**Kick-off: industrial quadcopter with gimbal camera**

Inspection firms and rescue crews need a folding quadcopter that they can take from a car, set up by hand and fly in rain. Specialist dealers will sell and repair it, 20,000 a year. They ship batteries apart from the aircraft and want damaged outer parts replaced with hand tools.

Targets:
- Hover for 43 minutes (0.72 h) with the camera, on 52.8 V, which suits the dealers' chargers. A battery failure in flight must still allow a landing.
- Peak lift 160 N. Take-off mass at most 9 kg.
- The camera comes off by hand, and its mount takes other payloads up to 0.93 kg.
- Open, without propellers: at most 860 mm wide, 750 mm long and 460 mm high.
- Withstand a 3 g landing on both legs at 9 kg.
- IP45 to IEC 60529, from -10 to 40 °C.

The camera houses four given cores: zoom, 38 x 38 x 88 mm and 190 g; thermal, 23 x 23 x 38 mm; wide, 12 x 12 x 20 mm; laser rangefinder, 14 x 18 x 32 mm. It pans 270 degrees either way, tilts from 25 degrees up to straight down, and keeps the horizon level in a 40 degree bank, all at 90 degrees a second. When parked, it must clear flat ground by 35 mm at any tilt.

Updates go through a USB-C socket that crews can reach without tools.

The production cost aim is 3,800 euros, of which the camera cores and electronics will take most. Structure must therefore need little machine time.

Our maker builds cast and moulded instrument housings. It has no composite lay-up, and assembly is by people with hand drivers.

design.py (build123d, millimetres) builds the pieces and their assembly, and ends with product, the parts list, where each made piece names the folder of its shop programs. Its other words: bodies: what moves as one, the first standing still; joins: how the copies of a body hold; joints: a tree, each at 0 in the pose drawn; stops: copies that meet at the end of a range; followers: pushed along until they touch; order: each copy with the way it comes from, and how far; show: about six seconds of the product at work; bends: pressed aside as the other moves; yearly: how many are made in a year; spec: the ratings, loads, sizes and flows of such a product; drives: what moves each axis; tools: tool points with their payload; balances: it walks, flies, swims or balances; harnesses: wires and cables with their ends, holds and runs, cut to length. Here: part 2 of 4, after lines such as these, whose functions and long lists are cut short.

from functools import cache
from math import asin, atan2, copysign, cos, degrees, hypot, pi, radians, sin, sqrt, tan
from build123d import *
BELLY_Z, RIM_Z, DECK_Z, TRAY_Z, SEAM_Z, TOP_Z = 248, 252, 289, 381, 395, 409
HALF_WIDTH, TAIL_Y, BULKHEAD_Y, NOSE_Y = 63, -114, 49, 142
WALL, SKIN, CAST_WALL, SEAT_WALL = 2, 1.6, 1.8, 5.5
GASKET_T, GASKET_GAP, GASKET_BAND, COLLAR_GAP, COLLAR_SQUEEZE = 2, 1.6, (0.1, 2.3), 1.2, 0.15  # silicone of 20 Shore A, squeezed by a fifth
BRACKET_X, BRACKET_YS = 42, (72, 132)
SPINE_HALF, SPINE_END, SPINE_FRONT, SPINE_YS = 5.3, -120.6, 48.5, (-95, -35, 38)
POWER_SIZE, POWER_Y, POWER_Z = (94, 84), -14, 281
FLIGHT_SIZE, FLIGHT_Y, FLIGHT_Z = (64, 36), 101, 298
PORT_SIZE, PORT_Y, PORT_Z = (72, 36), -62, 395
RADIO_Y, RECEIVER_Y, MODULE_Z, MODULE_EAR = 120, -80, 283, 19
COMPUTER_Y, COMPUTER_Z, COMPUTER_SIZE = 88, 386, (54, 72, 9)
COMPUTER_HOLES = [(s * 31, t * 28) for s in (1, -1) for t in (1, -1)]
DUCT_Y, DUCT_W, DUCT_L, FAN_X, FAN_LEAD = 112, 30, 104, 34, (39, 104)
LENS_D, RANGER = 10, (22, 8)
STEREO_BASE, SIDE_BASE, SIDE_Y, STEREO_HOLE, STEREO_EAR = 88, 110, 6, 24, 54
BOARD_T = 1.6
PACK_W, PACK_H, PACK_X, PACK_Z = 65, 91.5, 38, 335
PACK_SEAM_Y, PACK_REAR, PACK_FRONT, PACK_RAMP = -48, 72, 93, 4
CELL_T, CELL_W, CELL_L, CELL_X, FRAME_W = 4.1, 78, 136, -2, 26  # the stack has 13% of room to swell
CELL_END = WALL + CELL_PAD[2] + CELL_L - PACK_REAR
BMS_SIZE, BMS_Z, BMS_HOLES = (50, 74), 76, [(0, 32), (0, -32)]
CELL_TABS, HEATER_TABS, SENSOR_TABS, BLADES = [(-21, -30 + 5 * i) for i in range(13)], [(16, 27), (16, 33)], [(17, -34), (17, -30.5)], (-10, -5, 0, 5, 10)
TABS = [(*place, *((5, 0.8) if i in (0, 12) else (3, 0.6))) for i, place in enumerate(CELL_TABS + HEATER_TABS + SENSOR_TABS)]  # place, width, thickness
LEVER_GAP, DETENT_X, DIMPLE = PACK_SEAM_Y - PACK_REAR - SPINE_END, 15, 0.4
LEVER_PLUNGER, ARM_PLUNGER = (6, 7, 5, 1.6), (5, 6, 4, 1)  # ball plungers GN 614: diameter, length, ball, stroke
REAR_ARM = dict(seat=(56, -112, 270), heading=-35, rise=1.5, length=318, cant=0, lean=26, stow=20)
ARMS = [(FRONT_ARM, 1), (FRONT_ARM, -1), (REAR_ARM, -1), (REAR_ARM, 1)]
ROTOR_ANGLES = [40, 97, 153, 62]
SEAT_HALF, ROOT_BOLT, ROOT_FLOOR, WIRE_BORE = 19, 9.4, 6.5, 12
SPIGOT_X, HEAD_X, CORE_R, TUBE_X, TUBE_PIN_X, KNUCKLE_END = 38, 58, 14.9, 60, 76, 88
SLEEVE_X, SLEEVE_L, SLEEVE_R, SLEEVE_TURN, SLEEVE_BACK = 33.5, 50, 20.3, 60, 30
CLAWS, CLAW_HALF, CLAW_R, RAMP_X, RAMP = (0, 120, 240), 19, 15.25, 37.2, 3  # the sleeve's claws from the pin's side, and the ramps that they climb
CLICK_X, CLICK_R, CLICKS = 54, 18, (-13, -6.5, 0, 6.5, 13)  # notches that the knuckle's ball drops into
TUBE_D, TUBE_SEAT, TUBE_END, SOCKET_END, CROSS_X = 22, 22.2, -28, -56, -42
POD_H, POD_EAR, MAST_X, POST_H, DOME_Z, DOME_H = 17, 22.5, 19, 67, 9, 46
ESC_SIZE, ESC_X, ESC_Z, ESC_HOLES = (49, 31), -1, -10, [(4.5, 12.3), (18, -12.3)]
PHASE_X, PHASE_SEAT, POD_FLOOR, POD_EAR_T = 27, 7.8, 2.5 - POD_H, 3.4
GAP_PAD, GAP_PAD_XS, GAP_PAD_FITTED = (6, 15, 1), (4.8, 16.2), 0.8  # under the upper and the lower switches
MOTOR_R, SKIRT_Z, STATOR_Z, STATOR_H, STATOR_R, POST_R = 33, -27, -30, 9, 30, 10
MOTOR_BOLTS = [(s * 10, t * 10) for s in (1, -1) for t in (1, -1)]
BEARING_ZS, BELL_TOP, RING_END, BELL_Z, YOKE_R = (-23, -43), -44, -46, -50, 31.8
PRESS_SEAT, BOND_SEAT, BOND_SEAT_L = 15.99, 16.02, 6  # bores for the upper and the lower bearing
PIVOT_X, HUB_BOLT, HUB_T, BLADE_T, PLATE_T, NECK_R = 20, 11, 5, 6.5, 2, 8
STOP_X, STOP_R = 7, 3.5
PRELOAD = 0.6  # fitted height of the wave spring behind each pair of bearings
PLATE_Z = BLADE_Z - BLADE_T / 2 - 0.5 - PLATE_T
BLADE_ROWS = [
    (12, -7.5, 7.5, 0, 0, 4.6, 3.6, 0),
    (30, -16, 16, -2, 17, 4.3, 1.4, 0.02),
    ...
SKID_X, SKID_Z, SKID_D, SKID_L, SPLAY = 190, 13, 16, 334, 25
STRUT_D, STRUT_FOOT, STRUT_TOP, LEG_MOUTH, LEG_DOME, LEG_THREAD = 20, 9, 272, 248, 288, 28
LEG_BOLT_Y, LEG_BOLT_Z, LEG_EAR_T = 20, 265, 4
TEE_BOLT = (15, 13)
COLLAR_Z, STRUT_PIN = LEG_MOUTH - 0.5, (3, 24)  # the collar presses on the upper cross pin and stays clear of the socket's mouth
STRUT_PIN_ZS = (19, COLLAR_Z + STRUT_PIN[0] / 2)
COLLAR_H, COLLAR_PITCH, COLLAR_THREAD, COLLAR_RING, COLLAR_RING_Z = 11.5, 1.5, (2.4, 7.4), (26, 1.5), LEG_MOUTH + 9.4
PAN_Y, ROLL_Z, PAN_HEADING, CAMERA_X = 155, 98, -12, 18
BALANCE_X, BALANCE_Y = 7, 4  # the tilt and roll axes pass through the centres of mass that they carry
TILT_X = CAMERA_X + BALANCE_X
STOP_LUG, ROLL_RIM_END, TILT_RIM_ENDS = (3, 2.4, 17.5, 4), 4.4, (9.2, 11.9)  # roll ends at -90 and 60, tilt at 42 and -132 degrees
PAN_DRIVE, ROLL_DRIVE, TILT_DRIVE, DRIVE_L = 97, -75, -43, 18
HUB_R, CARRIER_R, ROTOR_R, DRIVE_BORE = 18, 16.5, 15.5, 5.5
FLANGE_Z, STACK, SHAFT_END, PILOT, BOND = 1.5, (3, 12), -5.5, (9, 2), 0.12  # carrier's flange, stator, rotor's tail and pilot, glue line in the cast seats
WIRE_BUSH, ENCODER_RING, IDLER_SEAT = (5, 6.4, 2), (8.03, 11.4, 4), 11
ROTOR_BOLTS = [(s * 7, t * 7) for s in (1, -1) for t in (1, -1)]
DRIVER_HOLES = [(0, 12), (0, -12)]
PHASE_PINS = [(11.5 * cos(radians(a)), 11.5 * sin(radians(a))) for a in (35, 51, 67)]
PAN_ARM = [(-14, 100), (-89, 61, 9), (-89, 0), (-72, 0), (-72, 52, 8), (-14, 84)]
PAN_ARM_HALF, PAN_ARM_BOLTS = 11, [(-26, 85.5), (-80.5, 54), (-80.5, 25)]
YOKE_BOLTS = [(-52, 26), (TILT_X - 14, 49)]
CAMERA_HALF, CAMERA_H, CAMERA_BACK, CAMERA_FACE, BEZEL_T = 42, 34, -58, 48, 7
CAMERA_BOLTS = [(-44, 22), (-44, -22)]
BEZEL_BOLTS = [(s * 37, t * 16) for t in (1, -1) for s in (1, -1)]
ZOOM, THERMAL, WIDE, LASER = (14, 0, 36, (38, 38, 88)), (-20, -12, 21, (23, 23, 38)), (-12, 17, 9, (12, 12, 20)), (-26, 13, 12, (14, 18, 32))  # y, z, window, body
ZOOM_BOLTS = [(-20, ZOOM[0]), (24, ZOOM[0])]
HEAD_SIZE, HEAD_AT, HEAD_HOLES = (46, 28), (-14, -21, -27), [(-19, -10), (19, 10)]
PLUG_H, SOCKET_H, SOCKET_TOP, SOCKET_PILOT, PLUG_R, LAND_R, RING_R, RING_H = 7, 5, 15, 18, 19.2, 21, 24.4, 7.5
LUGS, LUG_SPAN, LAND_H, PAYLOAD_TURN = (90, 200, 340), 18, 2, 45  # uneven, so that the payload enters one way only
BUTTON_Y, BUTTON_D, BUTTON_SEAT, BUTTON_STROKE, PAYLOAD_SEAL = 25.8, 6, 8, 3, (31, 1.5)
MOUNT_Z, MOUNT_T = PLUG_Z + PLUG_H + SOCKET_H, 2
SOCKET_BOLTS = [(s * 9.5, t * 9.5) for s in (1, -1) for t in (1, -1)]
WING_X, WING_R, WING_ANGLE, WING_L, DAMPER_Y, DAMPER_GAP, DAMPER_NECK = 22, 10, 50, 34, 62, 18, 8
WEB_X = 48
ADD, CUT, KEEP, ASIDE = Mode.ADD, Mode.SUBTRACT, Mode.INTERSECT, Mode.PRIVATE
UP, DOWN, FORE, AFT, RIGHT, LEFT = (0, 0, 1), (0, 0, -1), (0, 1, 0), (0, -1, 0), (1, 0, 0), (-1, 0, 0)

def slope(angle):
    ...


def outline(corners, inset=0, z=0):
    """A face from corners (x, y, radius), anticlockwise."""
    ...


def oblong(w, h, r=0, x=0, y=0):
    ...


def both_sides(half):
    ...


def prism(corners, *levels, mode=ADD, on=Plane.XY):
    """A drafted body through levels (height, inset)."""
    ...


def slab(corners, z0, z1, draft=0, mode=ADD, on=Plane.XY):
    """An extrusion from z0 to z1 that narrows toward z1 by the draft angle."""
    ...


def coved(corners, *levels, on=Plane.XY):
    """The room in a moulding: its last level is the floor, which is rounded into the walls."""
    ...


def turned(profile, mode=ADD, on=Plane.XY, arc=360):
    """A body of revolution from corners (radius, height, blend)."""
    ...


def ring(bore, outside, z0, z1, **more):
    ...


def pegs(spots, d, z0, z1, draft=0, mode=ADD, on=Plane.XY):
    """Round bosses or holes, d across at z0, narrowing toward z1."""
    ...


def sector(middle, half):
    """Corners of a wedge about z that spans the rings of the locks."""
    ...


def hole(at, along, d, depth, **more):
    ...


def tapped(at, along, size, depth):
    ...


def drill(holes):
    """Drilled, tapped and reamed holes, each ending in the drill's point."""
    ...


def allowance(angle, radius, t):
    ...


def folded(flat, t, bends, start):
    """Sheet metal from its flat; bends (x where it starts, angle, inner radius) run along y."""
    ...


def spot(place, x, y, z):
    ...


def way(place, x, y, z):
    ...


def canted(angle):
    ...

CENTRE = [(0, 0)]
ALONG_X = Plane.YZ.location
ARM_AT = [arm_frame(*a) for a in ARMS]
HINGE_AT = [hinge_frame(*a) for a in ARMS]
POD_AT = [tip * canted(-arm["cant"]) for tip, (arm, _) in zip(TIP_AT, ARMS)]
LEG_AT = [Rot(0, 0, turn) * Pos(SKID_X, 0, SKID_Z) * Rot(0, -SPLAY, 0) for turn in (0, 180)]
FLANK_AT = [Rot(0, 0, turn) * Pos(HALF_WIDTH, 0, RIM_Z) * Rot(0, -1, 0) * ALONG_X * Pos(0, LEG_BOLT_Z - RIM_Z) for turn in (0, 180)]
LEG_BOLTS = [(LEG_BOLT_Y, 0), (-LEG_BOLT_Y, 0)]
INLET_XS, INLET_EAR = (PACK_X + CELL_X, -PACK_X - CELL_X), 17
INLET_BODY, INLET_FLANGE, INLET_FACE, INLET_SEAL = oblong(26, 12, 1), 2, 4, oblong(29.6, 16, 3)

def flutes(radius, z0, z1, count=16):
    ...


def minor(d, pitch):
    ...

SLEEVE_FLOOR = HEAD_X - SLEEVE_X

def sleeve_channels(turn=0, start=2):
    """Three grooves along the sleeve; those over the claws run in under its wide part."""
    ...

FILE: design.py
def make_sleeve():
    """Slid over the hinge and turned a sixth, it clamps the hinge's faces together: the ramps lock themselves, and the ball keeps the setting."""
    step, ball = SLEEVE_FLOOR + 2.5, ARM_PLUNGER[2]
    with BuildPart() as p:
        turned([(SLEEVE_R, 0), (SLEEVE_R - 0.5, step - 3, 1), (18.9, step), (17.5, step), (17.2, 44), (16.6, SLEEVE_L), (13.35, SLEEVE_L), (13.6, SLEEVE_FLOOR), (17.32, SLEEVE_FLOOR), (17.56, 0)])
        claws = turned([(CLAW_R + 0.4, 0), (18, 0), (18, 5), (CLAW_R, 5), (CLAW_R + 0.05, 0.6)], ASIDE)
        add([claws & prism(sector(claw, CLAW_HALF), (0, 0.3), (5, 0), mode=ASIDE) for claw in CLAWS])
        add(sleeve_channels() + sleeve_channels(SLEEVE_TURN, step), mode=CUT)
        notches = [((CLICK_R - ball / 2) * cos(radians(claw + a)), (CLICK_R - ball / 2) * sin(radians(claw + a))) for claw in CLAWS for a in CLICKS]
        with BuildPart(mode=CUT):
            pegs(notches, ball, CLICK_X - SLEEVE_X - 2.5, step, -0.55)
            ring(0, 35.3, 0, step + 1, mode=CUT)
        flutes(SLEEVE_R - 0.1, step, 9, 18)
    return p.part


def make_grommet(seat=WIRE_BORE, bore=6.2, grip=SEAT_WALL + ROOT_FLOOR):
    """Seals and grips a wire bundle; it is slit with a knife to go round it, and closed with sealant"""
    with BuildPart() as p:
        turned([(bore / 2, -1.5), (seat / 2 + 1, -1.5), (seat / 2 + 1, 0), (seat / 2 + 0.05, 0), (seat / 2 + 0.05, grip - 0.6), (seat / 2 - 0.5, grip), (bore / 2, grip)])
    return p.part


def make_tube_grommet():
    return make_grommet(TUBE_D - 2, grip=4)


def make_lead_grommet():
    return make_grommet(6, 3.6, 3)


POD = [(-32, -16, 3), (-10, -19, 30), (38, -19, 13), (38, 19, 13), (-10, 19, 30), (-32, 16, 3)]
POD_SCREWS = [(0, POD_EAR), (0, -POD_EAR)]
ESC_SCREWS = [(ESC_X + x, y) for x, y in ESC_HOLES]
MOUNT_HOLES = [
    tapped((CROSS_X, 0, 15.5), DOWN, 3, 6),
    *(tapped((x, y, 0), DOWN, 2.5, 6.5) for x, y in POD_SCREWS),
    *(tapped((x, y, ESC_Z), DOWN, 2, 4.1) for x, y in ESC_SCREWS),
]
LIGHT = both_sides([(5.2, 0), (4.6, 11, 1.5)])
LIGHT_WINDOW = both_sides([(5.3, 0), (4.6, 11 + GASKET_GAP, 1.5)])
POD_RELIEF = [(0, -0.3), (GASKET_GAP, -0.15)]  # the gasket's room between the cover's ears


def mount_holes(arm):
    tube = canted(arm["cant"])
    return [hole(spot(tube, SOCKET_END - 1, 0, 0), way(tube, 1, 0, 0), TUBE_SEAT, TUBE_END - SOCKET_END + 2), *MOUNT_HOLES]


def mount_room(mode=ASIDE):
    return prism(POD, *((z, [SKIN - z * slope(2)] * 5 + [3.7 - z * slope(2)]) for z in (POD_FLOOR, 14)), mode=mode)


def make_motor_mount(arm=REAR_ARM, machined=True):
    """The tub at the arm's tip: it carries the motor and cools the speed controller. Its floor is shut over the motor's bearings."""
    with BuildPart() as p:
        prism(POD, (-POD_H, 0.6), (0, 0))
        fillet(p.faces().sort_by(Axis.Z)[0].edges(), 2)
        turned([(0, SOCKET_END), (14.3, SOCKET_END, 0.5), (14.3, SOCKET_END + 4), (13.5, SOCKET_END + 5), (13.5, TUBE_END + 1), (0, TUBE_END + 1)], on=Plane.YZ)
        mount_room(CUT)
        pegs([(CROSS_X, 0)], 8, 9, 15.5, 3)
        for x, y in POD_SCREWS:
            slab(oblong(7, 8.4, 3.2, x, y - copysign(0.7, y)), 0, -5.5, 2)
        pegs(ESC_SCREWS, 5, 2 - POD_H, ESC_Z, 2)
        pegs(MOTOR_BOLTS, 3.6, -POD_H, POD_FLOOR, 2, CUT)
        pegs(CENTRE, 15, POD_FLOOR - 0.5, POD_FLOOR + 1.5, 10)
        for x in GAP_PAD_XS:
            slab(oblong(*GAP_PAD[:2], 1.5, x), ESC_Z - GAP_PAD_FITTED, POD_FLOOR - 0.5, -3)
        pegs(CENTRE, 11.5, -POD_H, POD_FLOOR - 0.2, 5, CUT)
        pegs([(PHASE_X, 0)], PHASE_SEAT, -POD_H, POD_FLOOR, 2, CUT)
        pegs(CENTRE, TUBE_SEAT - 0.6 - arm["cant"] / 2, SOCKET_END, TUBE_END + 0.5, 1, CUT, Plane.YZ)
        if machined:
            drill(mount_holes(arm))
    return p.part


def pod_room(mode=ASIDE):
    return prism(POD, (0, SKIN), (POD_H - 3, SKIN + 0.3), (POD_H - SKIN, SKIN + 1.3), mode=mode)


def make_pod_cover():
    with BuildPart() as p:
        prism(POD, (0, 0), (POD_H, 0.35))
        fillet(p.faces().sort_by(Axis.Z)[-1].edges(), 2.5)
        for x, y in POD_SCREWS:
            slab(oblong(7, 8.4, 3.2, x, y - copysign(0.7, y)), 0, POD_EAR_T, 1)
        pod_room(CUT)
        prism(POD, *POD_RELIEF, mode=CUT)
        pegs(CENTRE, 27 + 2 * GASKET_GAP, -34, -27, 0, CUT, Plane.YZ)
        slab(LIGHT_WINDOW, 35, 39, 0, CUT, Plane.YZ)
        turned([(11.4, POD_H), (12.9, POD_H), (12.85, POD_H + 3), (11.5, POD_H + 3)], on=Plane((MAST_X, 0, 0)))
        pegs([(MAST_X, 0)], 13, POD_H, POD_H - SKIN, 1, CUT)
        pegs(POD_SCREWS, 2.9, POD_EAR_T, 0, 1, CUT)
    return p.part


def make_pod_gasket():
    """Runs round the tub's rim and over the tube socket; the cover's ears stop it at a fifth of squeeze"""
    with BuildPart() as p:
        extrude(outline(POD, 0.05, -0.1) - outline(POD, SKIN, -0.1), GASKET_T, dir=UP)
        add(ring(0, 26.8 + 2 * GASKET_T, -33, -29.6, mode=ASIDE, on=Plane.YZ) & prism(POD, (-0.1, 0.05), (16, 0.05), mode=ASIDE))
        pegs(CENTRE, 26.8, -34, -27, 0, CUT, Plane.YZ)
    return p.part


def make_arm_lens():
    with BuildPart() as p:
        prism(LIGHT, (0, [0.08, 0.08, 0.08, 0]), (2.2, 0.15))
        slab(oblong(12, 12.2, 0, 0, 6.1), 0, -1.1, 2)
    return p.part


def make_post():
    with BuildPart() as p:
        turned([(13, 0), (14.5, 0), (14.4, 6), (9.6, POST_H, 2.5), (0, POST_H), (0, POST_H - 1.5), (8.2, POST_H - 1.5, 1), (12.92, 6)])
    return p.part


def make_dome_base():
    with BuildPart() as p:
        turned([(13, 0), (14.6, 0), (14.8, DOME_Z - 2.6, 1.5), (25, DOME_Z - 1.6, 1), (25.05, DOME_Z), (23.4, DOME_Z), (23.35, DOME_Z + 2.5), (22, DOME_Z + 2.5), (21.9, DOME_Z), (12.9, DOME_Z)])
    return p.part


def make_dome():
    with BuildPart() as p:
        turned([(23.5, 0), (25.05, 0), (24.5, 14, 80), (21.5, DOME_H - 1, 7), (0, DOME_H), (0, DOME_H - 1.5), (20.1, DOME_H - 2.4, 5.5), (23, 14, 78)])
    return p.part


# ======== Motor and propeller
LEAD_SLOT = oblong(8.4, 10, 4, PHASE_X)
BEARING_BORE = [(d / 2, BEARING_ZS[1] + z) for d, z in ((16.6, 0), (BOND_SEAT, 0.3), (BOND_SEAT, BOND_SEAT_L), (PRESS_SEAT, BOND_SEAT_L + 1))] + [(PRESS_SEAT / 2, BEARING_ZS[0] + 5)]
BASE_HOLES = [tapped((x, y, -POD_H), DOWN, 3, 7) for x, y in MOTOR_BOLTS]
HUB_BOLTS, PIVOTS = [(0, HUB_BOLT), (0, -HUB_BOLT)], [(PIVOT_X, 0), (-PIVOT_X, 0)]
BELL_HOLES = [tapped((x, y, BELL_Z), UP, 3, 7.5) for x, y in HUB_BOLTS]
HUB_HOLES = [tapped((x, y, -HUB_T), UP, 4, HUB_T + 2) for x, y in PIVOTS]


def make_motor_base(machined=True):
    """A rain skirt round the post that carries stator and bearings: the upper one is pressed in, the lower one slides in with the rotor and is bonded."""
    top, end, lip = -POD_H, BEARING_ZS[1], BEARING_ZS[0] + 5
    post = [(POST_R - 0.02, STATOR_Z), (POST_R - 0.02, end + 0.5), (POST_R - 0.5, end), *BEARING_BORE]
    if not machined:
        post = [(POST_R + 0.7, STATOR_Z), (POST_R + 0.3, end), (7.7, end), (7.2, lip)]
    with BuildPart() as p:
        turned([(6.6, top), (21, top), (MOTOR_R - 0.2, top - 3, 2.5), (MOTOR_R, SKIRT_Z), (MOTOR_R - 1.3, SKIRT_Z), (MOTOR_R - 1.6, top - 4.6, 1), (17.5, top - 2, 1), (17.2, top - 6, 1), (11.8, top - 6, 0.8), (11.5, STATOR_Z), *post, (6.7, lip)])
        slab(LEAD_SLOT, top - 6, top, 2, CUT)
        split(bisect_by=Plane((0.12 - MOTOR_R, 0, SKIRT_Z), z_dir=(1, 0, -slope(0.7))))  # flat for the gate
        for angle in range(60, 301, 40):
            slab(oblong(6, 9, 2, 25), top - 6, top, 3, CUT, Plane.XY.rotated((0, 0, angle)))
        if machined:
            drill(BASE_HOLES)
    return p.part


def make_motor_bush():
    return make_grommet(PHASE_SEAT, 6, 6)


def make_bell(machined=True):
    stock = 0 if machined else 0.4
    with BuildPart() as p:
        turned([(4 - 1.6 * stock, BELL_Z), (MOTOR_R - 3, BELL_Z), (MOTOR_R - 0.05, RING_END - 1.5), (MOTOR_R, RING_END), (YOKE_R - 0.03 + 1.3 * stock, RING_END), (YOKE_R - 0.03 + stock, BELL_TOP), (30, BELL_TOP), (29.6, BELL_Z + 2.5, 1), (14.8, BELL_Z + 2.5, 1), (14.5, BELL_TOP), (4 - stock, BELL_TOP)])
        for angle in range(30, 360, 60):
            slab([(17, -5, 2), (26, -10, 2), (28, 0, 12), (26, 10, 2), (17, 5, 2)], BELL_Z + 3, BELL_Z, 3, CUT, Plane.XY.rotated((0, 0, angle)))
        if machined:
            drill(BELL_HOLES)
    return p.part


CLIP_Z = BEARING_ZS[0] + 5
SHAFT = [(3.6, CLIP_Z + PRELOAD + 2), (4, CLIP_Z + PRELOAD + 1.6), (4, BEARING_ZS[1]), (5.25, BEARING_ZS[1]), (5.25, BELL_TOP), (4.02, BELL_TOP), (4.02, BELL_Z + 0.6), (3.7, BELL_Z + 0.2), (2.98, BELL_Z + 0.2), (2.98, BELL_Z - 2.6), (2.6, BELL_Z - 3)]


def make_motor_shaft():
    with BuildPart() as p:
        turned([(0, SHAFT[0][1]), *SHAFT, (0, SHAFT[-1][1])])
        ring(7.6, 9, CLIP_Z + PRELOAD - 0.1, CLIP_Z + PRELOAD + 0.8, mode=CUT)  # groove for a circlip SW 8
    return p.part


MOTOR_SPACER, DRIVE_SPACER = (14, 15.9, 15), (10.4, 11.9, 5)  # bore, outside, length


def make_spacer(size=MOTOR_SPACER):
    with BuildPart() as p:
        ring(size[0], size[1], 0, size[2])
    return p.part


HUB = [(PIVOT_X + 7.5, -5, 4), (PIVOT_X + 7.5, 5, 4), (10, 16, 5), (-10, 16, 5), (-PIVOT_X - 7.5, 5, 4), (-PIVOT_X - 7.5, -5, 4), (-10, -16, 5), (10, -16, 5)]


def make_hub(machined=True):
    """Its two posts space the blade plate and end the blades' swing."""
    foot = PLATE_Z + PLATE_T - BELL_Z
    with BuildPart() as p:
        slab(HUB, 0, -HUB_T, 2)
        for x, y in HUB_BOLTS:
            prism(oblong(2 * (STOP_X + STOP_R), 2 * STOP_R, STOP_R - 0.05, x, y), (-HUB_T, -0.1), (foot, 0.1))
        pegs(HUB_BOLTS, 3.7, foot, 0, 1, CUT)
        pegs(CENTRE, 6.35, -HUB_T, 0, 1.5, CUT)
        if machined:
            drill(HUB_HOLES)
    return p.part


def make_blade_plate():
    with BuildPart() as p:
        slab(HUB, 0, PLATE_T)
        pegs(HUB_BOLTS, 3.3, 0, PLATE_T, 0, CUT)
        pegs(PIVOTS, 5.1, 0, PLATE_T, 0, CUT)
        pegs(CENTRE, 10, 0, PLATE_T, 0, CUT)
    return p.part


def camber_line(row, hand):
    """Points along the chord from the leading edge, each with the half thickness there."""
    x, trail, lead, z, angle, thick, land, camber = row
    line = []
    for u in (0, 0.05, 0.15, 0.3, 0.5, 0.75, 1):
        y = lead + u * (trail - lead)
        height = z + (y - (lead + trail) / 2) * slope(angle) + 4 * camber * (lead - trail) * u * (1 - u)
        line.append((Vector(x, hand * y, height), Vector(0, 0, land / 2 + (thick - land) * 1.3 * sqrt(u) * (1 - u))))
    return line


def make_blade(hand=1):
    """Half of a 21 x 10 inch propeller; hand 1 turns anticlockwise from above. Glass for carbon fill"""
    sections = []
    for row in BLADE_ROWS:
        upper, lower = ([point + half * s for point, half in camber_line(row, hand)] for s in (1, -1))
        steps = [abs(point.Y - upper[0].Y) / (row[2] - row[1]) for point in upper]
        skins = [Edge.make_spline(points, parameters=steps) for points in (upper, lower)]
        sections.append(Face(Wire([skins[0], Edge.make_line(upper[-1], lower[-1]), skins[1], Edge.make_line(lower[0], upper[0])])))
    with BuildPart() as p:
        prism([(16, -NECK_R, 2), (16, NECK_R, 2), (-NECK_R, NECK_R, NECK_R - 1), (-NECK_R, -NECK_R, NECK_R - 1)], (-BLADE_T / 2, 0.08), (0, 0), (BLADE_T / 2, 0.08))
        for s in (1, -1):
            slab(oblong(14, 11, 3, 11.5), s * BLADE_T / 2, s * 2, 5, CUT)
        loft(sections)
        pegs(CENTRE, 5.2, -BLADE_T / 2, BLADE_T / 2, 0, CUT)
    return p.part


# ======== Legs: z up the strut, y along the skid
FLANK = Plane(LEG_AT[0].inverse() * FLANK_AT[0])
LEG_HOLES = [hole((0, 0, LEG_MOUTH), UP, STRUT_D + 0.1, STRUT_TOP - LEG_MOUTH)] + [hole(spot(FLANK.location, x, y, 0), FLANK.z_dir, 4.5, 5) for x, y in LEG_BOLTS]


def leg_pocket(mode=ASIDE):
    dome = both_sides([(8.2, STRUT_TOP + 2, 1), (8, LEG_DOME + 8, 7.5)])
    return prism(dome, *((x, [inset] * 3 + [x * slope(1.5)]) for x, inset in ((-14, -0.5), (2, 0), (6, 1.4), (10, 6))), mode=mode, on=Plane.YZ)


def make_leg_socket(machined=True):
    r, tip = LEG_THREAD / 2, LEG_BOLT_Y + 6
    groove = [(r - depth, COLLAR_RING_Z + z) for depth, z in ((1, -1.1), (1, 1), (0.1, 1.1), (0.1, 2), (1, 3))]
    with BuildPart() as p:
        slab([(tip, -5, 4), (tip, 5, 4), (0, 14, 6), (-tip, 5, 4), (-tip, -5, 4), (0, -11, 6)], 0, LEG_EAR_T + 1, on=FLANK)
        for x, y in LEG_BOLTS:
            split(bisect_by=Plane(FLANK.location * Pos(x, y, LEG_EAR_T) * Rot(0, copysign(0.65, x), 0)), keep=Keep.BOTTOM)
        turned([(0, LEG_MOUTH), (r - 1, LEG_MOUTH), (r - 1, LEG_MOUTH + COLLAR_THREAD[0]), (r, LEG_MOUTH + 3), (r, LEG_MOUTH + 8), *groove, (12.5, LEG_DOME + 10, 11), (0, LEG_DOME + 10.5)])
        split(bisect_by=FLANK)
        leg_pocket(CUT)
        pegs(CENTRE, STRUT_D - 0.6, LEG_MOUTH, STRUT_TOP + 3, 1.2, CUT)
        slab(both_sides([(1.6, LEG_MOUTH), (1.5, LEG_MOUTH + 3)]), -15, 15, 0, CUT, Plane.XZ)  # notches for the cross pin
        if machined:
            drill(LEG_HOLES)
    return p.part


def make_collar(machined=True):
    """A fluted ring nut, its lip's inner face at z = 0; its skirt squeezes an O-ring that keeps it from shaking loose."""
    r, lip, crest, (start, end) = LEG_THREAD / 2, STRUT_D / 2 + 0.2, minor(LEG_THREAD, COLLAR_PITCH), COLLAR_THREAD
    bore = [(r, end), (r, start), (crest, start)] if machined else [(crest + 0.06, end - 0.75)]
    with BuildPart() as p:
        turned([(lip + 0.05, -2.2), (r + 2.2, -2.2, 1.2), (r + 2.4, COLLAR_H), (r + 0.7, COLLAR_H), (r + 0.23, COLLAR_H - 0.9), (r + 0.2, end + 0.2), *bore, (crest, 0), (lip, 0)])
        flutes(r + 2.3, -2.2, COLLAR_H - 2)
    return p.part


def tee_tubes(mode=ASIDE):
    return [ring(0, SKID_D, -30, 30, mode=mode, on=Plane.XZ), turned([(0, 0), (6, 0), (6, STRUT_FOOT - 0.3), (STRUT_D / 2, STRUT_FOOT - 0.1), (STRUT_D / 2, 50), (0, 50)], mode)]


def make_tee_half():
    """Two like halves clamp strut and skid; each takes one screw's head and the other's thread."""
    y, z = TEE_BOLT
    with BuildPart() as p:
        turned([(0, -26.5), (9.8, -26), (10.6, -14, 20), (10.6, 14, 20), (9.8, 26), (0, 26.5)], on=Plane.XZ)
        turned([(0, 2), (9.3, 2), (12.3, 9, 6), (11.9, 40), (0, 40.5)])
        slab(both_sides([(22, 2), (19, 16, 4), (10, 23)]), 0, 3.6, 2, on=Plane.YZ)
        pegs([(-y, z)], 6.6, 3, 8, 2, on=Plane.YZ)
        split(bisect_by=Plane.YZ.offset(0.2))
        tee_tubes(CUT)
        pegs([(0, STRUT_PIN_ZS[0])], STRUT_PIN[0] + 0.1, -12.3, 12.3, 0, CUT, Plane.XZ)  # the lower cross pin keys the strut
        pegs([(y, z)], 3.2, 0, 3.6, 0, CUT, Plane.YZ)
        pegs([(-y, z)], 2.3, 0, 8, 0, CUT, Plane.YZ)
    return p.part


def make_skid_pad():
    with BuildPart() as p:
        turned([(SKID_D / 2 - 0.25, -24), (SKID_Z - 2.5, -24), (SKID_Z, -19, 4), (SKID_Z, 3, 5), (0, 3), (0, 0), (SKID_D / 2 - 0.25, 0)])
    return p.part


# ======== Damped mount: y from the pan axis
WING_END = WING_X + allowance(WING_ANGLE, WING_R, MOUNT_T)
WING_PAD = WING_END + WING_L
WING_BENDS = [(WING_X, -WING_ANGLE, WING_R)]
DAMPER_SEAT = Pos(WING_X, 0, MOUNT_Z - WING_R) * Rot(0, WING_ANGLE, 0) * Pos(WING_L, 0, WING_R + MOUNT_T)


def plate_flat():
    """Outline, windows and holes of the damper plate."""
    arm = [(WING_X - 1, 17, 1), (WING_END + 3, 17, 3), (WING_PAD + 8, DAMPER_Y - 6, 6), (WING_PAD + 8, DAMPER_Y + 8, 7), (WING_PAD - 6, DAMPER_Y + 8, 7), (WING_END + 2, 50, 3)]
    half = [(x, -y, r) for x, y, r in reversed(arm)] + arm
    window = [(8, 24, 3), (WING_END + 1, 24, 2), (WING_PAD - 6, DAMPER_Y - 10, 1.2), (WING_END + 2, 43, 3), (4, 43, 3)]
    holes = [(DAMPER_NECK, s * WING_PAD, t * DAMPER_Y) for s in (1, -1) for t in (1, -1)] + [(SOCKET_PILOT, 0, 0), (BUTTON_SEAT, 0, BUTTON_Y)] + [(2.7, x, y) for x, y in SOCKET_BOLTS]
    return both_sides(half), [[(s * x, t * y, r) for x, y, r in window[:: s * t]] for s in (1, -1) for t in (1, -1)], holes


def blank(corners, windows, holes):
    return outline(corners) - [outline(w) for w in windows] - [Pos(x, y) * Face(Wire.make_circle(d / 2)) for d, x, y in holes]


def make_damper_plate():
    flat = blank(*plate_flat())
    with BuildPart() as p:
        folded(flat, MOUNT_T, WING_BENDS, 0)
        mirror(about=Plane.YZ)
    return p.part


def bracket_layout():
    """The bracket's two bends, where the second ends, and where its damper holes lie in the flat."""
    x, _, z = spot(DAMPER_SEAT, 0, 0, DAMPER_GAP)
    t, turn = MOUNT_T, 90 - WING_ANGLE
    setback = 2 * t * slope(turn / 2)
    web = BELLY_Z - 2 * t - z - (x - WEB_X) * slope(WING_ANGLE) - setback
    second = WEB_X - t + allowance(90, t, t) + web
    end = second + allowance(turn, t, t)
    return [(WEB_X - t, -90, t), (second, turn, t)], end, end + (x - WEB_X) / cos(radians(WING_ANGLE)) - setback


def bracket_flat():
    bends, end, pad = bracket_layout()
    rear, front = (y - PAN_Y for y in BRACKET_YS)
    corners = [(BRACKET_X - 6, rear - 6, 3), (end + 3, rear - 6, 5), (pad + 8, -DAMPER_Y - 6, 7), (pad + 8, -DAMPER_Y + 7, 7), (pad - 4, -40, 8), (pad - 4, 30, 20)]
    corners += [(pad + 8, DAMPER_Y - 7, 7), (pad + 8, DAMPER_Y + 8, 7), (pad - 6, DAMPER_Y + 8, 7), (end + 3, front + 6, 2), (BRACKET_X - 6, front + 6, 3)]
    window = oblong(5, 44, 2.4, bends[1][0] - 6, (rear + front) / 2)
    return corners, [window], [(3.4, BRACKET_X, rear), (3.4, BRACKET_X, front), (DAMPER_NECK, pad, DAMPER_Y), (DAMPER_NECK, pad, -DAMPER_Y)]


def make_bracket(side=1):
    flat = blank(*bracket_flat())
    with BuildPart() as p:
        folded(flat, MOUNT_T, bracket_layout()[0], 0)
        if side < 0:
            mirror(about=Plane.YZ, mode=Mode.REPLACE)
    return p.part


def make_damper():
    neck, t = DAMPER_NECK / 2, MOUNT_T
    half = [(2.5, -t - 2), (4.4, -t - 2), (5.2, -t - 0.5), (5.2, -t), (neck, -t), (neck, 0), (5.6, 0), (5.6, 1.2), (4.4, 2.4, 1)]
    with BuildPart() as p:
        turned([*half, (7.4, DAMPER_GAP / 2, 9), *((r, DAMPER_GAP - z, *blend) for r, z, *blend in reversed(half))])
    return p.part


SOCKET_HOLES = [tapped((x, y, SOCKET_H), DOWN, 2.5, 6.5) for x, y in SOCKET_BOLTS]
KEY = oblong(4, 4, 0.8, 16.4)  # clocks the ring on the plug


def make_payload_socket(machined=True):
    """The aircraft's half of the bayonet: each lug passes a gap in the rim, climbs a lead-in and ends at a block."""
    with BuildPart() as p:
        turned([(PLUG_R - 1, 0), (LAND_R, 0), (LAND_R - 0.15, SOCKET_H), (PLUG_R - 1, SOCKET_H)])
        for lug in LUGS:
            slab(sector(lug + PAYLOAD_TURN, LUG_SPAN + 2), 0, SOCKET_H, -2, CUT)
            slab(sector(lug + PAYLOAD_TURN / 2, LUG_SPAN + PAYLOAD_TURN / 2 + 0.3), LAND_H, SOCKET_H, -2, CUT)
            slab([(4, LAND_H), (10, LAND_H - 0.8), (10, LAND_H + 1), (4, LAND_H + 1)], 15, 23, 0, CUT, Plane(Rot(0, 0, lug) * ALONG_X))
        turned([(6.1, 0), (PLUG_R, 0), (PLUG_R - 0.15, SOCKET_H), (SOCKET_PILOT / 2 - 0.05, SOCKET_H), (SOCKET_PILOT / 2 - 0.25, SOCKET_TOP), (6.4, SOCKET_TOP)])
        if machined:
            drill(SOCKET_HOLES)
    return p.part


def ring_windows():
    """The openings under the lugs; above the lip their sides lean 3 degrees, for the mould's shut-off"""
    band = turned([(PLUG_R - 0.18, -3), (LAND_R + 0.35, -3), (LAND_R + 0.25, 3 + LAND_H), (PLUG_R + 0.13, 3 + LAND_H), (PLUG_R - 0.14, 0)], ASIDE)
    return [band & slab(sector(lug, LUG_SPAN + 0.1), 3 + LAND_H, -3, -3, ASIDE) for lug in LUGS]


def make_payload_ring():
    """The payload's half of the bayonet, keyed and bonded to the plug; its lip's inner face lies at z = 0. The release button latches in its notch."""
    with BuildPart() as p:
        turned([(17.15, -2.2), (RING_R - 0.2, -2.2, 1.2), (RING_R, RING_H), (LAND_R + 0.2, RING_H), (LAND_R + 0.1, 0), (17.1, 0)])
        lugs = turned([(PLUG_R + 0.15, 3 + LAND_H), (LAND_R + 1, 3 + LAND_H), (LAND_R + 1, RING_H), (PLUG_R + 0.3, RING_H)], ASIDE)
        add([lugs & slab(sector(lug, LUG_SPAN), 3 + LAND_H, RING_H, 2, ASIDE) for lug in LUGS])
        add(ring_windows(), mode=CUT)
        prism(KEY, (0, -0.05), (-2.2, -0.1), mode=CUT)
        flutes(RING_R - 0.1, -2.2, RING_H - 2)
        pegs([(0, BUTTON_Y)], BUTTON_D + 0.1, RING_H, -2.2, -0.6, CUT)
    return p.part

def make_payload_plug():
    seal, floor = sum(PAYLOAD_SEAL) / 2, PLUG_H - 0.8 * PAYLOAD_SEAL[1]
    groove = [(seal + 1.05, PLUG_H), (seal + 0.95, floor), (seal - 0.95, floor), (seal - 1.05, PLUG_H)]  # its O-ring seals the contacts and loads the bayonet
    with BuildPart() as p:
        turned([(PILOT[0] / 2 + 0.05, 0), (16.8, 0, 0.6), (17, PLUG_H - 3), (PLUG_R - 0.1, PLUG_H - 3), (PLUG_R, PLUG_H), *groove, (14, PLUG_H), (13.8, 2, 0.8), (PILOT[0] / 2 + 0.15, 2)])
        pegs(ROTOR_BOLTS, 3, 2, 0, 2, CUT)
        slab(KEY, PLUG_H - 3, 2, 2)
    return p.part


# ======== Gimbal drive, alike on all three axes: z toward the rotor, inside
CARRIER_HOLES = [tapped((x, y, -2), UP, 2, 4.5) for x, y in DRIVER_HOLES] + [hole((x, y, -2), UP, 2.7, 4.5) for x, y in PHASE_PINS]
ROTOR_HOLES = [tapped((x, y, DRIVE_L), DOWN, 2.5, 6) for x, y in ROTOR_BOLTS]
CARRIER_OUT = [(CARRIER_R - 0.3, -2), (CARRIER_R, -1.7), (CARRIER_R, FLANGE_Z), (8.2, FLANGE_Z), (8.2, STACK[0]), (7.48, STACK[0]), (7.48, 12.6), (7.1, 13)]
CARRIER_IN = [(5.4, 13), (5.4, 12), (5.995, 12), (5.995, 0.3), (6.3, 0), (9, 0), (9, -2)]
ROTOR_OUT = [(3.6, SHAFT_END), (4, SHAFT_END + 0.4), (4, 12), (4.6, 12), (4.6, 13.5), (13.48, 13.5), (13.48, 15), (ROTOR_R, 15), (ROTOR_R, DRIVE_L)]
ROTOR_PILOT = [(PILOT[0] / 2, DRIVE_L), (PILOT[0] / 2, DRIVE_L + PILOT[1] - 0.3), (PILOT[0] / 2 - 0.3, DRIVE_L + PILOT[1])]
BUSH_SEAT = WIRE_BUSH[1] + 0.05


def make_carrier():
    with BuildPart() as p:
        turned(CARRIER_OUT + CARRIER_IN)
        drill(CARRIER_HOLES)
    return p.part


def make_gimbal_rotor():
    with BuildPart() as p:
        turned([*ROTOR_OUT, *ROTOR_PILOT, (BUSH_SEAT / 2, DRIVE_L + PILOT[1]), (BUSH_SEAT / 2, DRIVE_L), (DRIVE_BORE / 2, DRIVE_L), (DRIVE_BORE / 2, SHAFT_END)])
        ring(7.6, 9, -PRELOAD - 0.8, 0.1 - PRELOAD, mode=CUT)  # groove for a circlip SW 8
        drill(ROTOR_HOLES)
    return p.part


def drive_bore(on, back, mode=CUT):
    """The room round a drive, with the groove that its carrier is bonded in."""
    r = ROTOR_R + 0.5
    return turned([(0, back - 0.5), (r, back), (r, -2.15), (CARRIER_R + BOND, -2.1), (CARRIER_R + BOND, FLANGE_Z + 0.1), (r, FLANGE_Z + 0.15), (r, DRIVE_L), (0, DRIVE_L)], mode, on)


def stop_rim(on, sector):
    """A raised arc on the end of a hub; the yoke's lug meets its two ends."""
    rim = turned([(ROTOR_R, DRIVE_L - 2), (HUB_R, DRIVE_L - 2), (HUB_R, DRIVE_L - 0.15), (ROTOR_R, DRIVE_L - 0.05)], ASIDE, on)
    add(rim & slab(sector, 0, DRIVE_L + 1, mode=ASIDE, on=on))


PAN_ON = Plane((0, 0, PAN_DRIVE))
ROLL_ON = Plane((ROLL_DRIVE, 0, 0), (0, 0, 1), (1, 0, 0))
TILT_ON = Plane((BALANCE_X, TILT_DRIVE, 0), (0, 0, 1), (0, -1, 0))
PAN_ARM_HOLES = [tapped((x, 0, z), (0, 1, 0), 2, 5.5) for x, z in PAN_ARM_BOLTS]


@cache
def pan_arm_body():
    with BuildPart() as p:
        prism(PAN_ARM, (0, 0), (PAN_ARM_HALF, 0.3), on=Plane.XZ)
        fillet(p.faces().sort_by(Axis.Y)[0].edges().sort_by(Axis.X)[:-1], 3.5)  # the end runs square into the pan hub
        mirror(about=Plane.XZ)
        for on in (PAN_ON, ROLL_ON):
            turned([(0, -15.4), (HUB_R, -14.8, 2.5), (HUB_R, DRIVE_L - 1.5), (0, DRIVE_L - 0.8)], on=on)
        stop_rim(ROLL_ON, [(-20, 0), (0, 0), (0, -ROLL_RIM_END), (20, -ROLL_RIM_END), (20, 20), (-20, 20)])
        inner = PAN_ARM_HALF - 1.4
        prism(PAN_ARM, *((y, [wall] * 5 + [-4]) for y, wall in ((-inner, 3.2), (1.6 - inner, 1.7), (0, 1.4), (inner - 1.6, 1.7), (inner, 3.2))), mode=CUT, on=Plane.XZ)
        for on in (PAN_ON, ROLL_ON):
            drive_bore(on, -13.4)
        for s in (1, -1):  # bosses, and the rib that holds the slip ring's stub
            pegs(PAN_ARM_BOLTS, 5.4, s * (inner + 0.5), 0, 2, on=Plane.XZ)
            slab(oblong(6.4, 3.6, 0, 0, PAN_DRIVE - 12.6), s * 16.5, 0, 1, on=Plane.XZ)
        pegs(CENTRE, 3.05, -13.2, -10, 0, CUT, PAN_ON)
    return p.part


def make_pan_arm(side=1, machined=True):
    """Left (1) or right (-1) half; together they close round the pan and roll drives."""
    with BuildPart() as p:
        add(pan_arm_body())
        split(bisect_by=Plane.XZ, keep=Keep.BOTTOM if side > 0 else Keep.TOP)
        if side < 0:
            pegs(PAN_ARM_BOLTS, 2.8, PAN_ARM_HALF, 0, 1, CUT, Plane.XZ)
        elif machined:
            drill(PAN_ARM_HOLES)
    return p.part


ROLL_FACE, TILT_FACE, YOKE_H = ROLL_DRIVE + DRIVE_L, TILT_DRIVE - DRIVE_L, ROTOR_R
YOKE = [(ROLL_FACE + 0.5, -46, 12), (-30, -71.5, 12), (50, -71.5), (50, TILT_FACE - 0.5), (-27, TILT_FACE - 0.5, 6), (-47, -42, 6), (-47, 34, 6), (-37, 44, 6), (50, 44), (50, 54), (-41, 54, 12), (ROLL_FACE + 0.5, 38, 12)]
LEAD_CLAMPS = [Plane((-51.8, -20 - BALANCE_Y, 0), AFT, UP), Plane((TILT_X - 20, -66.5, 0), RIGHT, UP)]  # ribs that pinch the lead's sleeves between the halves


def yoke_holes(side):
    holes = [hole((-46, y - BALANCE_Y, z), (-1, 0, 0), 2.8, 12) for y, z in ROTOR_BOLTS if z * side > 0]
    holes += [hole((TILT_X + x, -72, z), (0, 1, 0), 2.8, 12) for x, z in ROTOR_BOLTS if z * side > 0]
    return holes + [tapped((x, y, 0), DOWN, 2, 6) for x, y in YOKE_BOLTS if side < 0]


@cache
def yoke_form(wall):
    with BuildPart() as p:
        r = YOKE_H - wall
        prism(YOKE, (-3, wall - 0.05), (YOKE_H + 1, wall + 0.3))
        slab([(-70, -r), (TILT_X + r, -r), (TILT_X + r, r, r), (-70, r)], -80, 80, 0, KEEP, Plane.XZ)
        crown = [f for f in p.faces() if f.normal_at().Z > 0.3 or f.center().X > TILT_X + r - 0.1]
        fillet([e for f in crown for e in f.edges() if e.center().Z > -2 and sum(e in g.edges() for g in crown) == 1], 3 - wall)
        split(bisect_by=Plane.XY)
    return p.part


def make_yoke(side=1, machined=True):
    """Upper (1) or lower (-1) half of the fork that the roll drive turns."""
    stock = 0 if machined else 0.5
    roll, tilt = Plane((ROLL_FACE, -BALANCE_Y, 0), (0, -1, 0), (-1, 0, 0)), Plane((TILT_X, TILT_FACE, 0), (-1, 0, 0), (0, 1, 0))
    with BuildPart() as p:
        add(yoke_form(0))
        add(yoke_form(1.4), mode=CUT)
        with BuildPart(mode=ASIDE) as inside:  # ribs and bosses
            for on in (roll, tilt):
                for s in (1, -1):
                    slab(oblong(5.4, 12, 0, s * 7, 5.3), YOKE_H, 4, 2, on=Plane(on.origin, on.x_dir, UP))
            slab(oblong(7.4, 12, 0, TILT_X, 49), YOKE_H, 0, 1.5)
            for size, place in zip(((12, 5.2), (5.2, 12)), YOKE_BOLTS):
                slab(oblong(*size, 0, *place), YOKE_H, 0, 1.5)
            for on in LEAD_CLAMPS:
                slab(oblong(3, 12), YOKE_H, 0, 1.5, on=on)
                pegs(CENTRE, 4.2, -2, 2, 0, CUT, Plane(on.location * ALONG_X))
            add(yoke_form(0.6), mode=KEEP)
        add(inside.part)
        for on in (roll, tilt):
            prism(oblong(20, 1.2, 0, 0, 0.6), (0, [0, 0, 0, -1.6 * stock]), (10.5, [0.4, 0, 0.4, -stock]), on=Plane(on.origin, on.x_dir, UP))
            pegs(CENTRE, PILOT[0] + 0.1, 2, -3, 0, CUT, on)
        pegs([(TILT_X, 0)], 4 + 2 * BOND, -43, -52.1, 0, CUT, Plane.XZ)
        if side > 0:
            pegs(YOKE_BOLTS, 2.8, YOKE_H, 0, 1, CUT)
            width, depth, radius, height = STOP_LUG
            for on, s in ((roll, -1), (tilt, 1)):
                slab(oblong(width, depth, 0, s * radius, depth / 2 - 1), 0, height, 2, on=Plane(on.origin, on.x_dir, UP))
        else:
            mirror(about=Plane.XY, mode=Mode.REPLACE)
        if machined:
            drill(yoke_holes(side))
    return p.part


CAMERA = [(CAMERA_FACE, -CAMERA_HALF), (CAMERA_FACE, CAMERA_HALF), (CAMERA_BACK, CAMERA_HALF, 18), (CAMERA_BACK, -CAMERA_HALF, 18)]
HEAD_SCREWS = [(HEAD_AT[0] + x, HEAD_AT[1] + y) for x, y in HEAD_HOLES]


def camera_holes(side):
    holes = [tapped((CAMERA_FACE, y, z), (-1, 0, 0), 2, 5) for y, z in BEZEL_BOLTS if z * side > 0]
    if side < 0:
        holes += [tapped((x, y, 0), DOWN, 2.5, 6) for x, y in CAMERA_BOLTS] + [tapped((x, y, HEAD_AT[2]), DOWN, 2, 4.1) for x, y in HEAD_SCREWS]
    return holes


def camera_form(wall):
    front = 3.5 if wall else 0
    with BuildPart() as p:
        prism(CAMERA, *((z, [front + z * slope(1) * bool(wall), wall + a, wall + b, wall + a]) for z, a, b in ((0, 0, 0), (22 - wall / 3, 0.5, 0.5), (29 - wall / 2, 2.2, 6), (CAMERA_H - wall, 6.5 - wall / 2, 14 - wall / 2))))
    return p.part


def make_camera_shell(side=1, machined=True):
    """Upper (1) or lower (-1) half; together they close round the tilt drive and the idler bearing."""
    floor = CAMERA_H - 1.4
    with BuildPart() as p:
        add(camera_form(0))
        turned([(0, -2), (HUB_R, -2), (HUB_R, DRIVE_L - 1.5), (0, DRIVE_L - 0.8)], on=TILT_ON)
        up, down = TILT_RIM_ENDS
        stop_rim(TILT_ON, [(0, -20), (20, -20), (20, up - 0.2), (0, up + 0.5)] if side > 0 else [(0, -20), (down, -20), (down, 0), (0, 0)])
        split(bisect_by=Plane.XY)
        add(camera_form(1.4), mode=CUT)
        drive_bore(TILT_ON, -4)
        slab(both_sides([(34, 0), (33, 26, 4)]), CAMERA_FACE - 5, CAMERA_FACE, 0, CUT, Plane.YZ)
        with BuildPart(mode=ASIDE) as inside:  # bosses
            slab(oblong(16, 4.6, 0, BALANCE_X, CAMERA_HALF - 2.5), CAMERA_H, 0, 1.2)
            pegs(CAMERA_BOLTS, 9.4 if side > 0 else 6.6, CAMERA_H, 0, 1)
            add(camera_form(0.7), mode=KEEP)
        add(inside.part)
        pegs([(BALANCE_X, 0)], IDLER_SEAT - 0.2, 6 - CAMERA_HALF, -CAMERA_HALF, 0, CUT, Plane.XZ)
        for y in range(-28, 29, 7):
            if side > 0 or y != ZOOM[0]:
                slab(oblong(64 if side < 0 else 40, 2, 0.8, 4 if side < 0 else -12, y), CAMERA_H - 0.2, CAMERA_H + 2, 4)
        if side > 0:
            pegs(CAMERA_BOLTS, 6.4, CAMERA_H, 2, 1, CUT)
            pegs(CAMERA_BOLTS, 3, 2, 0, 2, CUT)
        else:
            pegs(HEAD_SCREWS, 5, floor + 0.3, -HEAD_AT[2], 2)
            pegs(ZOOM_BOLTS, 7, floor + 0.3, 19, 2)
            pegs(ZOOM_BOLTS, 3.4, CAMERA_H, 19, 1, CUT)
            mirror(about=Plane.XY, mode=Mode.REPLACE)
        if machined:
            drill(camera_holes(side))
    return p.part


BEZEL = both_sides([(35, 0.5 - CAMERA_H, 6), (41.5, -24, 12), (41.5, 24, 12), (35, CAMERA_H - 0.5, 6)])


def make_bezel():
    """The camera's face: x to its left, y up, z along the lenses."""
    with BuildPart() as p:
        prism(BEZEL, (0, 0), (3, 0.1), (BEZEL_T, [3, 1.4, 3, 4.5, 3, 1.4, 3, 4.5]))
        add(coved(BEZEL, (0, WALL), (2.4, WALL + 0.1), (BEZEL_T - WALL, [4, 2.8, 4, 5, 4, 2.8, 4, 5])), mode=CUT)
        pegs(BEZEL_BOLTS, 5.6, BEZEL_T - 1, 0, 1)
        pegs(BEZEL_BOLTS, 2.4, BEZEL_T, 0, 0.6, CUT)
        pegs(BEZEL_BOLTS, 4.3, BEZEL_T, BEZEL_T - 2.4, 1, CUT)
        for y, z, d, _ in (ZOOM, THERMAL, WIDE, LASER):
            turned([(0, BEZEL_T - WALL), (d / 2 + 0.05, BEZEL_T - WALL), (d / 2 + 0.1, BEZEL_T - 0.7), (d / 2 + 0.8, BEZEL_T), (0, BEZEL_T)], CUT, Plane((y, z, 0)))
    return p.part


# ======== Bought parts
def socket_drive(af, top, depth):
    slab([(af / sqrt(3) * cos(i * pi / 3), af / sqrt(3) * sin(i * pi / 3)) for i in range(6)], top, top - depth, 0, CUT)


@cache
def make_screw(name):
    kind, size = name.split()
    d, length = map(float, size.lstrip("M").split("x"))
    shank = [(0, -length), (0.38 * d, -length), (d / 2, 0.12 * d - length), (d / 2, 0)]
    with BuildPart() as p:
        if kind == "TAPPING":
            r, top = 0.95 * d, 0.83 * d
            turned([(0, -length), (0.1 * d, -length), (d / 2, 0.8 * d - length), (d / 2, 0), (r, 0), (r, 0.58 * top), (0.66 * r, top), (0, top)])
        elif kind == "ISO7380":
            r, top = 0.95 * d, 0.55 * d
            turned([*shank, (r, 0), (r, 0.15 * top), (0.91 * r, 0.4 * top), (0.45 * r, top), (0, top)])
        else:
            r, top = {2: 1.9, 2.5: 2.25, 3: 2.75}[d], d
            turned([*shank, (r, 0), (r, 0.9 * d), (r - 0.08 * d, top), (0, top)])
        socket_drive(0.62 * d, top, 0.55 * top)
    return p.part


def make_shoulder_screw():
    """A pivot: it seats on its shoulder, and the wave washer sets the friction."""
    with BuildPart() as p:
        turned([(0, -14.5), (1.6, -14.5), (2, -14.1), (2, -10), (2.49, -10), (2.49, 0), (4.5, 0), (4.5, 2), (4, 2.5), (0, 2.5)])
        socket_drive(3, 2.5, 2)
    return p.part


def make_ring(bore, outside, width):
    """A washer, an insert or one ring of a bearing."""
    with BuildPart() as p:
        ring(bore, outside, 0, width)
    return p.part


def make_pin(d, length):
    with BuildPart() as p:
        turned([(0, 0), (0.4 * d, 0), (d / 2, d / 10), (d / 2, length - d / 10), (0.4 * d, length), (0, length)])
    return p.part


def make_circlip():
    with BuildPart() as p:
        ring(7.6, 9.6, 0, 0.8, arc=320)
    return p.part


def make_tether():
    """A wire loop through a damper and round both plates; it catches the payload if the rubber tears"""
    with BuildPart() as p:
        path = (Plane.XZ * outline(oblong(11, DAMPER_GAP + 13, 4.5, 5.5, DAMPER_GAP / 2))).outer_wire()
        sweep(Plane(path @ 0, z_dir=path % 0) * Face(Wire.make_circle(0.5)), path)
    return p.part


def make_tube(d, length, holes=(), through=False):
    with BuildPart() as p:
        ring(d - 2, d, 0, length)
        if holes:
            pegs([(0, z) for z in holes], 3.1, d if through else 0, -d, 0, CUT, Plane.XZ)
    return p.part


def make_arm_tube(arm):
    """One hole clocks the motor mount; of the two at the hinge, a left arm's pin takes one and a right arm's the other."""
    tube = make_tube(TUBE_D, arm["length"] + TUBE_END - 0.5 - TUBE_X, [arm["length"] + CROSS_X - TUBE_X - (TUBE_D / 2 - 0.5) * slope(arm["cant"])])
    with BuildPart() as p:
        add(tube)
        for roll in (arm["lean"], 180 - arm["lean"]):
            pegs([(0, TUBE_PIN_X - TUBE_X)], 3.02, 0, -TUBE_D, 0, CUT, Plane.XZ.rotated((0, 0, roll)))
    return p.part


def make_o_ring(bore, cord):
    with BuildPart() as p:
        Torus((bore + cord) / 2, cord / 2)
    return p.part


def make_plunger(d, length, ball, stroke):
    """The case of a ball plunger, its mouth at z = 0."""
    r = ball / 2 + 0.04
    with BuildPart() as p:
        turned([(0, -length), (d / 2 - 0.3, -length), (d / 2, 0.5 - length), (d / 2, 0), (sqrt(stroke * (ball - stroke)) + 0.02, 0), (r, -0.3), (r, -ball), (0, -ball)])
    return p.part


def make_ball(d):
    """Its crown at z = 0."""
    with BuildPart() as p:
        with Locations((0, 0, -d / 2)):
            Sphere(d / 2)
    return p.part


def make_button_case():
    r, bore = BUTTON_SEAT / 2 - 0.03, BUTTON_D / 2 + 0.03
    with BuildPart() as p:
        turned([(bore, 0), (r, 0), (r, MOUNT_T), (r + 1, MOUNT_T), (r + 1, 10, 1), (0, 10), (0, 9), (bore, 9)])
    return p.part


def wound_core(bore, radius, z0, z1, teeth, overhang):
    """A laminated star with a coil on each tooth."""
    root, width = (bore / 2 + radius) * 0.44, 2 * pi * radius / teeth
    ring(bore, 2 * root, z0, z1)
    with Locations((0, 0, (z0 + z1) / 2)), PolarLocations((root + radius) / 2 - 0.6, teeth):
        Box(radius - root - 0.6, width * 0.52, abs(z1 - z0) + 2 * overhang)
    ring(2 * radius - 2.2, 2 * radius, z0, z1)
    with Locations((0, 0, (z0 + z1) / 2)), PolarLocations(radius, teeth, 180 / teeth):
        Box(3, width * 0.2, abs(z1 - z0), mode=CUT)


def make_stator():
    with BuildPart() as p:
        wound_core(2 * POST_R, STATOR_R, STATOR_Z - STATOR_H, STATOR_Z, 24, 2.5)
    return p.part


def make_gimbal_stator():
    with BuildPart() as p:
        wound_core(15, 12.2, *STACK, 12, 1)
        pegs(PHASE_PINS, 0.8, -3.8, STACK[0] + 1)
    return p.part


def magnet_ring(bore, outside, z0, z1, poles, gap_r, middle, height):
    with BuildPart() as p:
        ring(bore, outside, z0, z1)
        with Locations((0, 0, middle)), PolarLocations((gap_r + bore / 2 + 0.2) / 2, poles):
            Box(bore / 2 + 0.2 - gap_r, 5.2 * gap_r / poles, height)
    return p.part


def make_magnet_ring():
    return magnet_ring(2 * YOKE_R, 2 * MOTOR_R, RING_END, SKIRT_Z - 0.8, 28, STATOR_R + 0.3, STATOR_Z - STATOR_H / 2, 10)


def make_gimbal_magnets():
    return magnet_ring(27, 2 * ROTOR_R - 1, STACK[0] - 0.5, 15, 14, 12.5, sum(STACK) / 2, STACK[1] - STACK[0] + 0.5)


def make_cells():
    """Twelve pouch cells taped into a block; their tabs pass the board's slots one way round only, and are soldered on top."""
    with BuildPart() as p:
        for i in range(12):
            slab(oblong(CELL_T, CELL_W, 1.5, (i - 5.5) * CELL_T), CELL_END - CELL_L, CELL_END)
        for x, y, w, t in TABS:
            slab(oblong(w, t, 0.2, x, y), CELL_END, BMS_Z + BOARD_T + 1.5)
    return p.part


def make_pack_connector():
    with BuildPart() as p:
        slab(oblong(26, 12, 1), BMS_Z + BOARD_T, PACK_FRONT)
        for x in BLADES:
            prism(oblong(1.1, 7.4, 0, x), (PACK_FRONT - 8, 0), (PACK_FRONT - 1.2, 0), (PACK_FRONT, -0.8), mode=CUT)
    return p.part


def make_inlet():
    """The aircraft's half of the battery connector; z toward the pack."""
    with BuildPart() as p:
        slab(INLET_BODY, -6, INLET_FACE)
        slab(oblong(41, 16, 3), 0, INLET_FLANGE)
        pegs([(INLET_EAR, 0), (-INLET_EAR, 0)], 2.4, 0, INLET_FLANGE, 0, CUT)
        for x in BLADES:
            slab(oblong(1, 7, 0, x), 4, 11)
    return p.part


def make_stereo(base=STEREO_BASE, fixing="across"):
    """Two cameras and an infrared ranger on one bar, looking along z."""
    with BuildPart() as p:
        slab(oblong(base + 10.6, 12, 3), -12.5, -2.5)
        for s in (1, -1):
            turned([(0, -2.5), (LENS_D / 2, -2.5), (LENS_D / 2, 0), (3.8, 0), (3.2, -0.8), (0, -0.3)], on=Plane((s * base / 2, 0, 0)))
        slab(oblong(RANGER[0], RANGER[1], RANGER[1] / 2), -2.5, 0)
        pegs([(6, 0), (-6, 0)], 6, 0, -0.6, 20, CUT)
        if fixing == "across":
            pegs([(s * STEREO_HOLE, -7.5) for s in (1, -1)], 2.4, -6, 6, 0, CUT, Plane.XZ)
            pegs([(s * STEREO_HOLE, -7.5) for s in (1, -1)], 5, -6, 4, 0, CUT, Plane.XZ)
        elif fixing == "through":
            pegs([(s * STEREO_HOLE, 0) for s in (1, -1)], 2.4, -12.5, -2.5, 0, CUT)
            pegs([(s * STEREO_HOLE, 0) for s in (1, -1)], 5, -10.5, -2.5, 0, CUT)
        else:
            slab(oblong(2 * STEREO_EAR + 8, 8, 3), -12.5, -10.5)
            pegs([(s * STEREO_EAR, 0) for s in (1, -1)], 2.8, -12.5, -10.5, 0, CUT)
    return p.part


def make_optic(d, w, h, length, barrel=1.6, bolts=()):
    """A camera core behind z = 0, with its lens barrel in front."""
    with BuildPart() as p:
        slab(oblong(w, h, 2), -length, 0)
        turned([(0, 0), (d / 2, 0), (d / 2, barrel), (d * 0.42, barrel), (d * 0.38, barrel - 1), (0, barrel - 0.3)])
        if bolts:
            pegs(bolts, 2.5, h / 2, h / 2 - 6, 0, CUT, Plane.XZ)
    return p.part


def make_link_antenna():
    with BuildPart() as p:
        turned([(0, -SKIN), (6, -SKIN), (6, 0), (8, 0), (8, 1.5), (3.5, 1.5), (3.5, 58), (0, 58)])
    return p.part


def make_rtk_antenna():
    """Its stem brings the two sockets down through the pod cover."""
    with BuildPart() as p:
        turned([(0, -DOME_Z - SKIN), (6, -DOME_Z - SKIN), (6, 0), (20, 0), (20, 4), (14, 4), (14, 38), (0, 38)])
    return p.part


def make_rf_module():
    """A shielded module; its ears lie 4 above its back."""
    with BuildPart() as p:
        slab(oblong(30, 24, 1.5), 0, 8)
        slab(oblong(2 * MODULE_EAR + 7, 7, 3), 4, 6)
        pegs([(MODULE_EAR, 0), (-MODULE_EAR, 0)], 2.8, 4, 6, 0, CUT)
    return p.part


def make_computer():
    w, length, h = COMPUTER_SIZE
    with BuildPart() as p:
        slab(oblong(w, length, 2), 0, h)
        for x, y in COMPUTER_HOLES:
            slab(oblong(9, 7, 2, x - copysign(1.5, x), y), 3, 3 + BOARD_T)
        pegs(COMPUTER_HOLES, 2.4, 3, 5, 0, CUT)
    return p.part


def make_fan():
    with BuildPart() as p:
        slab(oblong(DUCT_W, DUCT_W, 2.5), 0, 10)
        ring(14, 28, 0, 10, mode=CUT)
        with Locations((0, 0, 5)), PolarLocations(10.4, 7):
            Box(7.6, 7, 0.8, rotation=(40, 0, 0))
    return p.part


# ======== Where the copies stand
FLIP = Rot(180, 0, 0)


def at(frames, spots=CENTRE, z=0, turn=Location()):
    return [frame * Pos(x, y, z) * turn for frame in frames for x, y in spots]


WORLD = [Location()]
ROTOR_AT = [pod * Rot(0, 0, angle - 90 - side * (arm["heading"] - 90)) for pod, angle, (arm, side) in zip(POD_AT, ROTOR_ANGLES, ARMS)]
PIVOT_AT = [rotor * Rot(0, 0, turn) * Pos(PIVOT_X, 0, 0) for rotor in ROTOR_AT for turn in (0, 180)]
AXIAL_AT = [hinge * ALONG_X for hinge in HINGE_AT]
TUBE_AT = [arm * ALONG_X for arm in ARM_AT]
MAST_AT = at(POD_AT, [(MAST_X, 0)], POD_H)
PACK_AT = [Plane((s * PACK_X, PACK_SEAM_Y, PACK_Z), (s, 0, 0), (0, 1, 0)).location for s in (1, -1)]
INLET_AT = [Plane((x, BULKHEAD_Y, PACK_Z), (1, 0, 0), (0, -1, 0)).location for x in INLET_XS]
TAIL_AT = [Plane((0, SPINE_END, PACK_Z), (1, 0, 0), (0, -1, 0)).location]
DETENT_AT = at(TAIL_AT, [(DETENT_X, 0), (-DETENT_X, 0)], turn=FLIP)
MOUNT_AT = [Pos(0, PAN_Y, 0)]
DAMPER_AT = [MOUNT_AT[0] * Rot(0, 0, turn) * DAMPER_SEAT * Pos(0, s * DAMPER_Y, 0) for turn in (0, 180) for s in (1, -1)]
GIMBAL_AT = Pos(0, PAN_Y, ROLL_Z) * Rot(0, 0, PAN_HEADING)
YOKE_AT = GIMBAL_AT * Pos(0, BALANCE_Y, 0)
CAMERA_AT = YOKE_AT * Pos(CAMERA_X, 0, 0)
BEZEL_AT = CAMERA_AT * Pos(CAMERA_FACE, 0, 0) * ALONG_X
DRIVE_AT = [GIMBAL_AT * PAN_ON.location, GIMBAL_AT * ROLL_ON.location, CAMERA_AT * TILT_ON.location]
OUTPUT_AT = [Pos(0, PAN_Y, ROLL_Z + PAN_DRIVE), *DRIVE_AT[1:]]
IDLER_AT = [YOKE_AT * Pos(TILT_X, 0, 0) * Rot(-90, 0, 0)]
POWER_AT, FLIGHT_AT, PORT_AT = Pos(0, POWER_Y, POWER_Z) * Rot(0, 180, 0), Pos(0, FLIGHT_Y, FLIGHT_Z), Pos(0, PORT_Y, PORT_Z)
